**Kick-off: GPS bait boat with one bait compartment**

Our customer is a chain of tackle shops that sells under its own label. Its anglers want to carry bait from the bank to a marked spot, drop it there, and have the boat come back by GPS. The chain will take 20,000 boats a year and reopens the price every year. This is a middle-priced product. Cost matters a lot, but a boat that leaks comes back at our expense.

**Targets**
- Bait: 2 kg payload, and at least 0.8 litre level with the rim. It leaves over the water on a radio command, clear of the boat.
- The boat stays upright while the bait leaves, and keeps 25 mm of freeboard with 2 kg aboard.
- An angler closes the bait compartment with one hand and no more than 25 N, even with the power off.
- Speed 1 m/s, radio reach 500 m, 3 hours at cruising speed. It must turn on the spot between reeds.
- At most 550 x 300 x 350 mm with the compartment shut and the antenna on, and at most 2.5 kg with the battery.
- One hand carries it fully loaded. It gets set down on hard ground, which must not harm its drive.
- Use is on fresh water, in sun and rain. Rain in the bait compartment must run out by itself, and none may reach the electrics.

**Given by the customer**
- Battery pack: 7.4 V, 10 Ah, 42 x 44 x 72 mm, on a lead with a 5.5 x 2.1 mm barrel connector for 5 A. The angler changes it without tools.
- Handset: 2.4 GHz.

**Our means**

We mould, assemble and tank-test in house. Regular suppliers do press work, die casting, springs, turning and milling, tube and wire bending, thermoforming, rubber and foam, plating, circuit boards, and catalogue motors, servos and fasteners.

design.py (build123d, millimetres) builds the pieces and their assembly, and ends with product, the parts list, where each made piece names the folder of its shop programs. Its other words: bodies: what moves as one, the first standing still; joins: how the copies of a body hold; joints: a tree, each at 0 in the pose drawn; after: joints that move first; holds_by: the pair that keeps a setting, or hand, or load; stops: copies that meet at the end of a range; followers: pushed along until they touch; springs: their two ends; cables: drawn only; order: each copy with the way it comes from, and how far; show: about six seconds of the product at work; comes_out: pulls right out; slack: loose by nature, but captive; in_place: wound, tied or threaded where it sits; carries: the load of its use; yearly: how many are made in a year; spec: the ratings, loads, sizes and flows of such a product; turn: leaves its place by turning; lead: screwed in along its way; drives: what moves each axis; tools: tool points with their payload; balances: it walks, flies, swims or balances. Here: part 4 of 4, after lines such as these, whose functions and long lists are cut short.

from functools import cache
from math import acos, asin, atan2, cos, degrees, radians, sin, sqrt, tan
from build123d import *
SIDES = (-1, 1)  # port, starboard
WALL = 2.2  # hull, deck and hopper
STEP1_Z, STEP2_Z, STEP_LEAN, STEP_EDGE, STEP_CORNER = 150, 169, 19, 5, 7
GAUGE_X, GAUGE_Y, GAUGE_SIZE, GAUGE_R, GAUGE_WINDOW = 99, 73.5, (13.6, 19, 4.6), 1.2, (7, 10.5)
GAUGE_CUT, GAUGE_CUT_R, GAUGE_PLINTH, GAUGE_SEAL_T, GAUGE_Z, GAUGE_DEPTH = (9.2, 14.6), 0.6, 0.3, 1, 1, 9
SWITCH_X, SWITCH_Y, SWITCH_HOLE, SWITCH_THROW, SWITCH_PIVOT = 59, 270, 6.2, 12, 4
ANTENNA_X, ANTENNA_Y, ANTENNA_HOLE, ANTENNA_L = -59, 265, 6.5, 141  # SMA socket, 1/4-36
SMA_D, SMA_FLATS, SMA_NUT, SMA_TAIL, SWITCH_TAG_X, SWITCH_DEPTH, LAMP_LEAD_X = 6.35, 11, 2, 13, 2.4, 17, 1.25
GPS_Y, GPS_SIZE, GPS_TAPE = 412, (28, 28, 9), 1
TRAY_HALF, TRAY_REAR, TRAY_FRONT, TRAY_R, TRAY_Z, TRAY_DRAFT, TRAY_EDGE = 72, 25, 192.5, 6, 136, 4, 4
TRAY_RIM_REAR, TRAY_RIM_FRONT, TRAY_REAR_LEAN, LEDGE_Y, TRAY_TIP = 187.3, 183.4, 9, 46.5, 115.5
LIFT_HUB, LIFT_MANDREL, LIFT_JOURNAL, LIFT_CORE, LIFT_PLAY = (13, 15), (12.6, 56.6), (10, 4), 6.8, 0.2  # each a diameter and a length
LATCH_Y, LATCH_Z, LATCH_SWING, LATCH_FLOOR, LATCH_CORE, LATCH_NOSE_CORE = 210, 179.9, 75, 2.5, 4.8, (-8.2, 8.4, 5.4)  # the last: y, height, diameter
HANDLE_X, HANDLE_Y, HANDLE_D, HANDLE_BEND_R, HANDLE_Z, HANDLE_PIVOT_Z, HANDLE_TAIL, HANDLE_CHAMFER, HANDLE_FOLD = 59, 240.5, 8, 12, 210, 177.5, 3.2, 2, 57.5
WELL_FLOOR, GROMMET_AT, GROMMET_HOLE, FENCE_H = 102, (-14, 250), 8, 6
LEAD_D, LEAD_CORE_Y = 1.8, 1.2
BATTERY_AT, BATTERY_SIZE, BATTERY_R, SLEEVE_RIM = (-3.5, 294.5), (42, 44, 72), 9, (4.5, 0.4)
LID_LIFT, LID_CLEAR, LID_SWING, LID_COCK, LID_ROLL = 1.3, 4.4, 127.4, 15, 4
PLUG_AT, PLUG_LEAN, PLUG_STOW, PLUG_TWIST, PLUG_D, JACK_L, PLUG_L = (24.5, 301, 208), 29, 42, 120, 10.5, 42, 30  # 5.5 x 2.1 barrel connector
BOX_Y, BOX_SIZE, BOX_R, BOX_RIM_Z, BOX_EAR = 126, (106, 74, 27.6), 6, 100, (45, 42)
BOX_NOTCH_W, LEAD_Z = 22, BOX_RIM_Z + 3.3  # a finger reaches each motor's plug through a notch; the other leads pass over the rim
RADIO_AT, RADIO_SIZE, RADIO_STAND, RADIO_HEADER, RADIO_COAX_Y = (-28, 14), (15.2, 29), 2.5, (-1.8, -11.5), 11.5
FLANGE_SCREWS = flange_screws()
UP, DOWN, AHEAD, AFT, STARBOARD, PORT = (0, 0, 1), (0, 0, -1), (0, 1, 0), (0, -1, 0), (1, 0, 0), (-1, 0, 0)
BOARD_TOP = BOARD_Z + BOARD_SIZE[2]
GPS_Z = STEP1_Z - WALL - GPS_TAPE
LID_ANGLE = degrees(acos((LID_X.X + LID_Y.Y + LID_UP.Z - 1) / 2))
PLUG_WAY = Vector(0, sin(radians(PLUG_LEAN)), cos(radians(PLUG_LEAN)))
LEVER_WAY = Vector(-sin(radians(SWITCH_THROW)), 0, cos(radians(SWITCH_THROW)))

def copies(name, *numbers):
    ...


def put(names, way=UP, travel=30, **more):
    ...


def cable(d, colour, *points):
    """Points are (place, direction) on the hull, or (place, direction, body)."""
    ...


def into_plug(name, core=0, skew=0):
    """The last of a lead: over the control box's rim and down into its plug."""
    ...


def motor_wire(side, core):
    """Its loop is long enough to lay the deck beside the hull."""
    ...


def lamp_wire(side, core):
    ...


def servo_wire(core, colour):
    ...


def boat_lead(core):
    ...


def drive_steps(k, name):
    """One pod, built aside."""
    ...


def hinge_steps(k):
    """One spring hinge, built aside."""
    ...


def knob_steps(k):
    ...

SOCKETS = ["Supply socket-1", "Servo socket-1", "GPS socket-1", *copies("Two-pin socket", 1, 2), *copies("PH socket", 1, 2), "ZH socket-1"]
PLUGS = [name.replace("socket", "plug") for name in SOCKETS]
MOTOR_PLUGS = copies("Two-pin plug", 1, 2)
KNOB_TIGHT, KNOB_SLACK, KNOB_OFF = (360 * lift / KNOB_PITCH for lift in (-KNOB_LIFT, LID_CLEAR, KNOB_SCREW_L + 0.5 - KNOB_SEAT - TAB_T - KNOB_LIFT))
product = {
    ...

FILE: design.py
    # Rails
    #   7.4 V: battery, barrel connector, main switch (the stop: it cuts every drive), supply plug J1, 5 A fuse; 4.1 A flat out, 4.7 A at most
    #   5 V: regulator U2 on 7.4 V, 0.8 A in peaks, for the servo (worked with the motors stopped) and the GPS module
    #   3.3 V: regulator U3 on 5 V, 0.2 A, for controller, gyro and radio
    # Loads
    #   port and starboard motor: H-bridges Q2 to Q9, each gate on a channel of its own of U5 to U8, with 1 us of dead time and a shunt for the 2.2 A limit, plugs J2 and J3 (JST XH), a red and a black wire each through the pod's spigot
    #   latch servo: a pulse output of U1, plug J4, three-core lead; GPS and compass: UART and I2C, plug J5, six-core lead
    #   lamps: transistor Q1 and a resistor each, plugs J6 and J7 (JST PH); gauge: 7.4 V, plug J8 (JST ZH); the red plus wire is on pin 1 of all three; antenna: coax from the radio module A1
    "cables": [
        cable(3.2, "black", ((BATTERY_AT[0] - 8, BATTERY_AT[1] - BATTERY_SIZE[1] / 2, WELL_FLOOR + BATTERY_SIZE[2] - 7), (0, -0.8, 1)), ((-10, 279, 202), (0.25, 0.4, 1), "lead"),
              ((9, 301, 226), (0.8, 0.4, -0.1), "lead"), (PLUG_AT, -PLUG_WAY, "lead")),
        cable(LEAD_D, "black", *boat_lead(1), ((48, SWITCH_Y, 108), (0.5, 0.2, 1)), ((SWITCH_X - SWITCH_TAG_X, SWITCH_Y, STEP2_Z - SWITCH_DEPTH), UP)),
        cable(LEAD_D, "red", ((SWITCH_X + SWITCH_TAG_X, SWITCH_Y, STEP2_Z - SWITCH_DEPTH), DOWN), ((54, 235, 108), (-0.3, -1, -0.2)), *into_plug("supply", -1)),
        cable(LEAD_D, "black", *boat_lead(-1), ((40, 220, 95), (0, -1, 0.6)), *into_plug("supply", 1)),
        *(motor_wire(side, core) for side in SIDES for core in SIDES), *(lamp_wire(side, core) for side in SIDES for core in SIDES),
        *(cable(1.1, "red" if core < 0 else "black", ((GAUGE_X, GAUGE_Y + core, STEP1_Z - GAUGE_DEPTH - 3), DOWN), ((80, 68 + core, 110), (-1, -0.3, -0.4)), ((42, 64 + core, LEAD_Z + 2), PORT), *into_plug("gauge", core)) for core in SIDES),
        *(servo_wire(core, colour) for core, colour in ((-2, "brown"), (0, "red"), (2, "orange"))),
        cable(2.5, "grey", ((0, GPS_Y - GPS_SIZE[1] / 2, GPS_Z - 7), AFT), ((-44, 330, 128), AFT), ((-44, 235, 108), AFT), ((-32, 196, 101), (0.4, -1, 0.1)), *into_plug("gps", skew=0.7)),
        cable(1.4, "black", ((ANTENNA_X, ANTENNA_Y, STEP2_Z - SMA_TAIL), DOWN), ((-54, 240, 118), (0.2, -1, -0.5)), ((-34, 200, LEAD_Z + 1), (0.4, -1, -0.1)), ((RADIO_AT[0], BOX_Y + 52, LEAD_Z), AFT), ((RADIO_AT[0], BOX_Y + 37, LEAD_Z), AFT),
              ((RADIO_AT[0], BOX_Y + RADIO_AT[1] + RADIO_COAX_Y, BOARD_TOP + RADIO_STAND + 3.4), DOWN)),
    ],
    # Lifter and hopper are fitted open, with their springs nearly slack, and then shut. The motors' plugs go in last, through the control box's notches, while the deck lies beside the hull
    "order": [
        put("Hull-1"), *drive_steps(1, "port"), *drive_steps(2, "starboard"), put(copies("Guard", 1, 2), DOWN, 45), put(copies("Guard screw", *range(1, 9)), DOWN, 45), put("Rim cord-1"),
        *hinge_steps(1), *hinge_steps(2), knob_steps(1), knob_steps(2),
        {"group": "handle", "steps": [put("Handle-1"), put(copies("Handle foot", 1, 2), DOWN), put("Handle pin-1", PORT), put("Handle pin-2", STARBOARD)]},
        {"group": "electronics", "steps": [put("Control box-1"), put("Main board-1", UP, 35), put([*SOCKETS, "Radio module-1"]), put(copies("Board screw", 1, 2, 3, 4)), put([plug for plug in PLUGS if plug not in MOTOR_PLUGS])]},
        {"group": "stem", "steps": [put("Latch stem-1"), put("Latch spring-1", UP, 35)]},
        {"group": "arm", "steps": [put("Lifter arm-1"), put("Lifter spring-1", STARBOARD, 65)]},
        {"group": "lifter", "steps": [put("Lifter holder-1"), {"put": ["@arm"], "path": [[-LIFT_JOURNAL[1] - LIFT_PLAY, 0, 0], [0, 0, 30]]}, put(["Damper-1", "Damper shaft-1"], PORT, 35)]},
        {"group": "deck", "steps": [
            put("Deck-1"), put(copies("Deck insert", 1, 2)), put("Grommet-1", UP, 80), {"put": ["Cable tie-1"], "in_place": "tied"}, put(copies("Lamp", 1, 2), DOWN, 40), put("Gauge seal-1"), put(["Gauge-1", "Gauge window-1"]),
            {"put": ["Main switch-1", "Switch lever-1"], "path": [[0, 0, -8], list(-14 * LEVER_WAY), [0, 0, -60]]}, {"put": ["Switch boot-1"], "path": [[0, 0, 4], list(20 * LEVER_WAY)]},
            put("Socket ring-1", DOWN, 80), put("Antenna socket-1", DOWN, 80), put("Antenna nut-1"), put("@stem", DOWN, 90), put(["Servo-1", "Servo output-1"], DOWN, 70), put(copies("Servo screw", 1, 2, 3, 4), DOWN, 70),
            put("Stem ring-1"), put("Latch bar-1"), put(copies("Bar screw", 1, 2)), put(copies("Screw cap", 1, 2)),
            put("@lifter", UP, 60), put(copies("Holder screw", 1, 2), UP, 60), put(copies("Stud ring", 1, 2, 3, 4)), put("@hinge 1"), put("@hinge 2"), put(copies("Hinge nut", 1, 2, 3, 4), DOWN, 50),
            put("Hopper-1", UP, 70), put(copies("Hopper washer", 1, 2, 3, 4), UP, 40), put(copies("Hopper nut", 1, 2, 3, 4), UP, 40), put("Latch head-1"), put("Latch screw-1"),
            put(copies("Foot ring", 1, 2)), put("@handle"), put(copies("Foot washer", 1, 2), DOWN, 75), put(copies("Foot nut", 1, 2), DOWN, 75),
            put("Scupper ring-1", DOWN), put("GPS tape-1", DOWN, 50), put("GPS module-1", DOWN, 50), put("@electronics", DOWN, 40), put(copies("Box screw", 1, 2, 3, 4), DOWN, 40),
            *({"put": [plug], "path": [[0, 0, 8], [s * 40, 0, 0]]} for s, plug in zip(SIDES, MOTOR_PLUGS))]},
        put("@deck", UP, 90), put(copies("Flange screw", *range(1, len(FLANGE_SCREWS) + 1))), put(copies("Stern pad", 1, 2)), put("Drain plug-1"),
        put("@knob 2", UP, 80), put("Battery-1", UP, 80), put("Boat plug-1", PLUG_WAY, 80), put("Battery jack-1", PLUG_WAY, 40),
        {"group": "lid", "steps": [put("Lid-1"), put("Lid gasket-1", DOWN)]}, put("@lid"), put("@knob 1"), put("Antenna-1"),
    ],
    "show": [
        {"move": {"lead.slide": PLUG_STOW, "lead.turn": PLUG_TWIST, "knob": KNOB_SLACK}, "seconds": 0.4}, {"move": {"lid.slide": LID_CLEAR}, "seconds": 0.15}, {"move": {"lid.turn": -LID_ANGLE}, "seconds": 0.6},
        {"move": {"lid.slide": -LID_LIFT}, "seconds": 0.15}, {"move": {"knob": KNOB_TIGHT}, "seconds": 0.3},
        {"light": True, "seconds": 0.2},
        {"move": {"port propeller": -1800, "starboard propeller": 1800}, "seconds": 1.3, "steady": True},
        {"move": {"servo": LATCH_SWING}, "seconds": 0.4}, {"move": {"hopper": TRAY_TIP}, "seconds": 0.9},
        {"move": {"port propeller": -2880, "starboard propeller": 720}, "seconds": 0.8, "steady": True},
        {"move": {"hopper": 0}, "seconds": 0.8}, {"move": {"servo": 0}, "seconds": 0.3}, {"move": {"handle": HANDLE_FOLD}, "seconds": 0.4},
    ],
    "carries": [{"on": ["Hopper-1"], "newtons": 20}],
    "balances": True,
    "spec": {"size": [260, 500, 312], "grams": 2030, "volts": 7.4, "watts": 22, "run_hours": 3,
             "loads": [{"on": "Handle-1", "newtons": 42, "way": UP}, {"on": "Latch head-1", "newtons": 18, "way": UP, "at": [0, TRAY_FRONT - WALL / 2, TRAY_RIM_FRONT]}]},
}
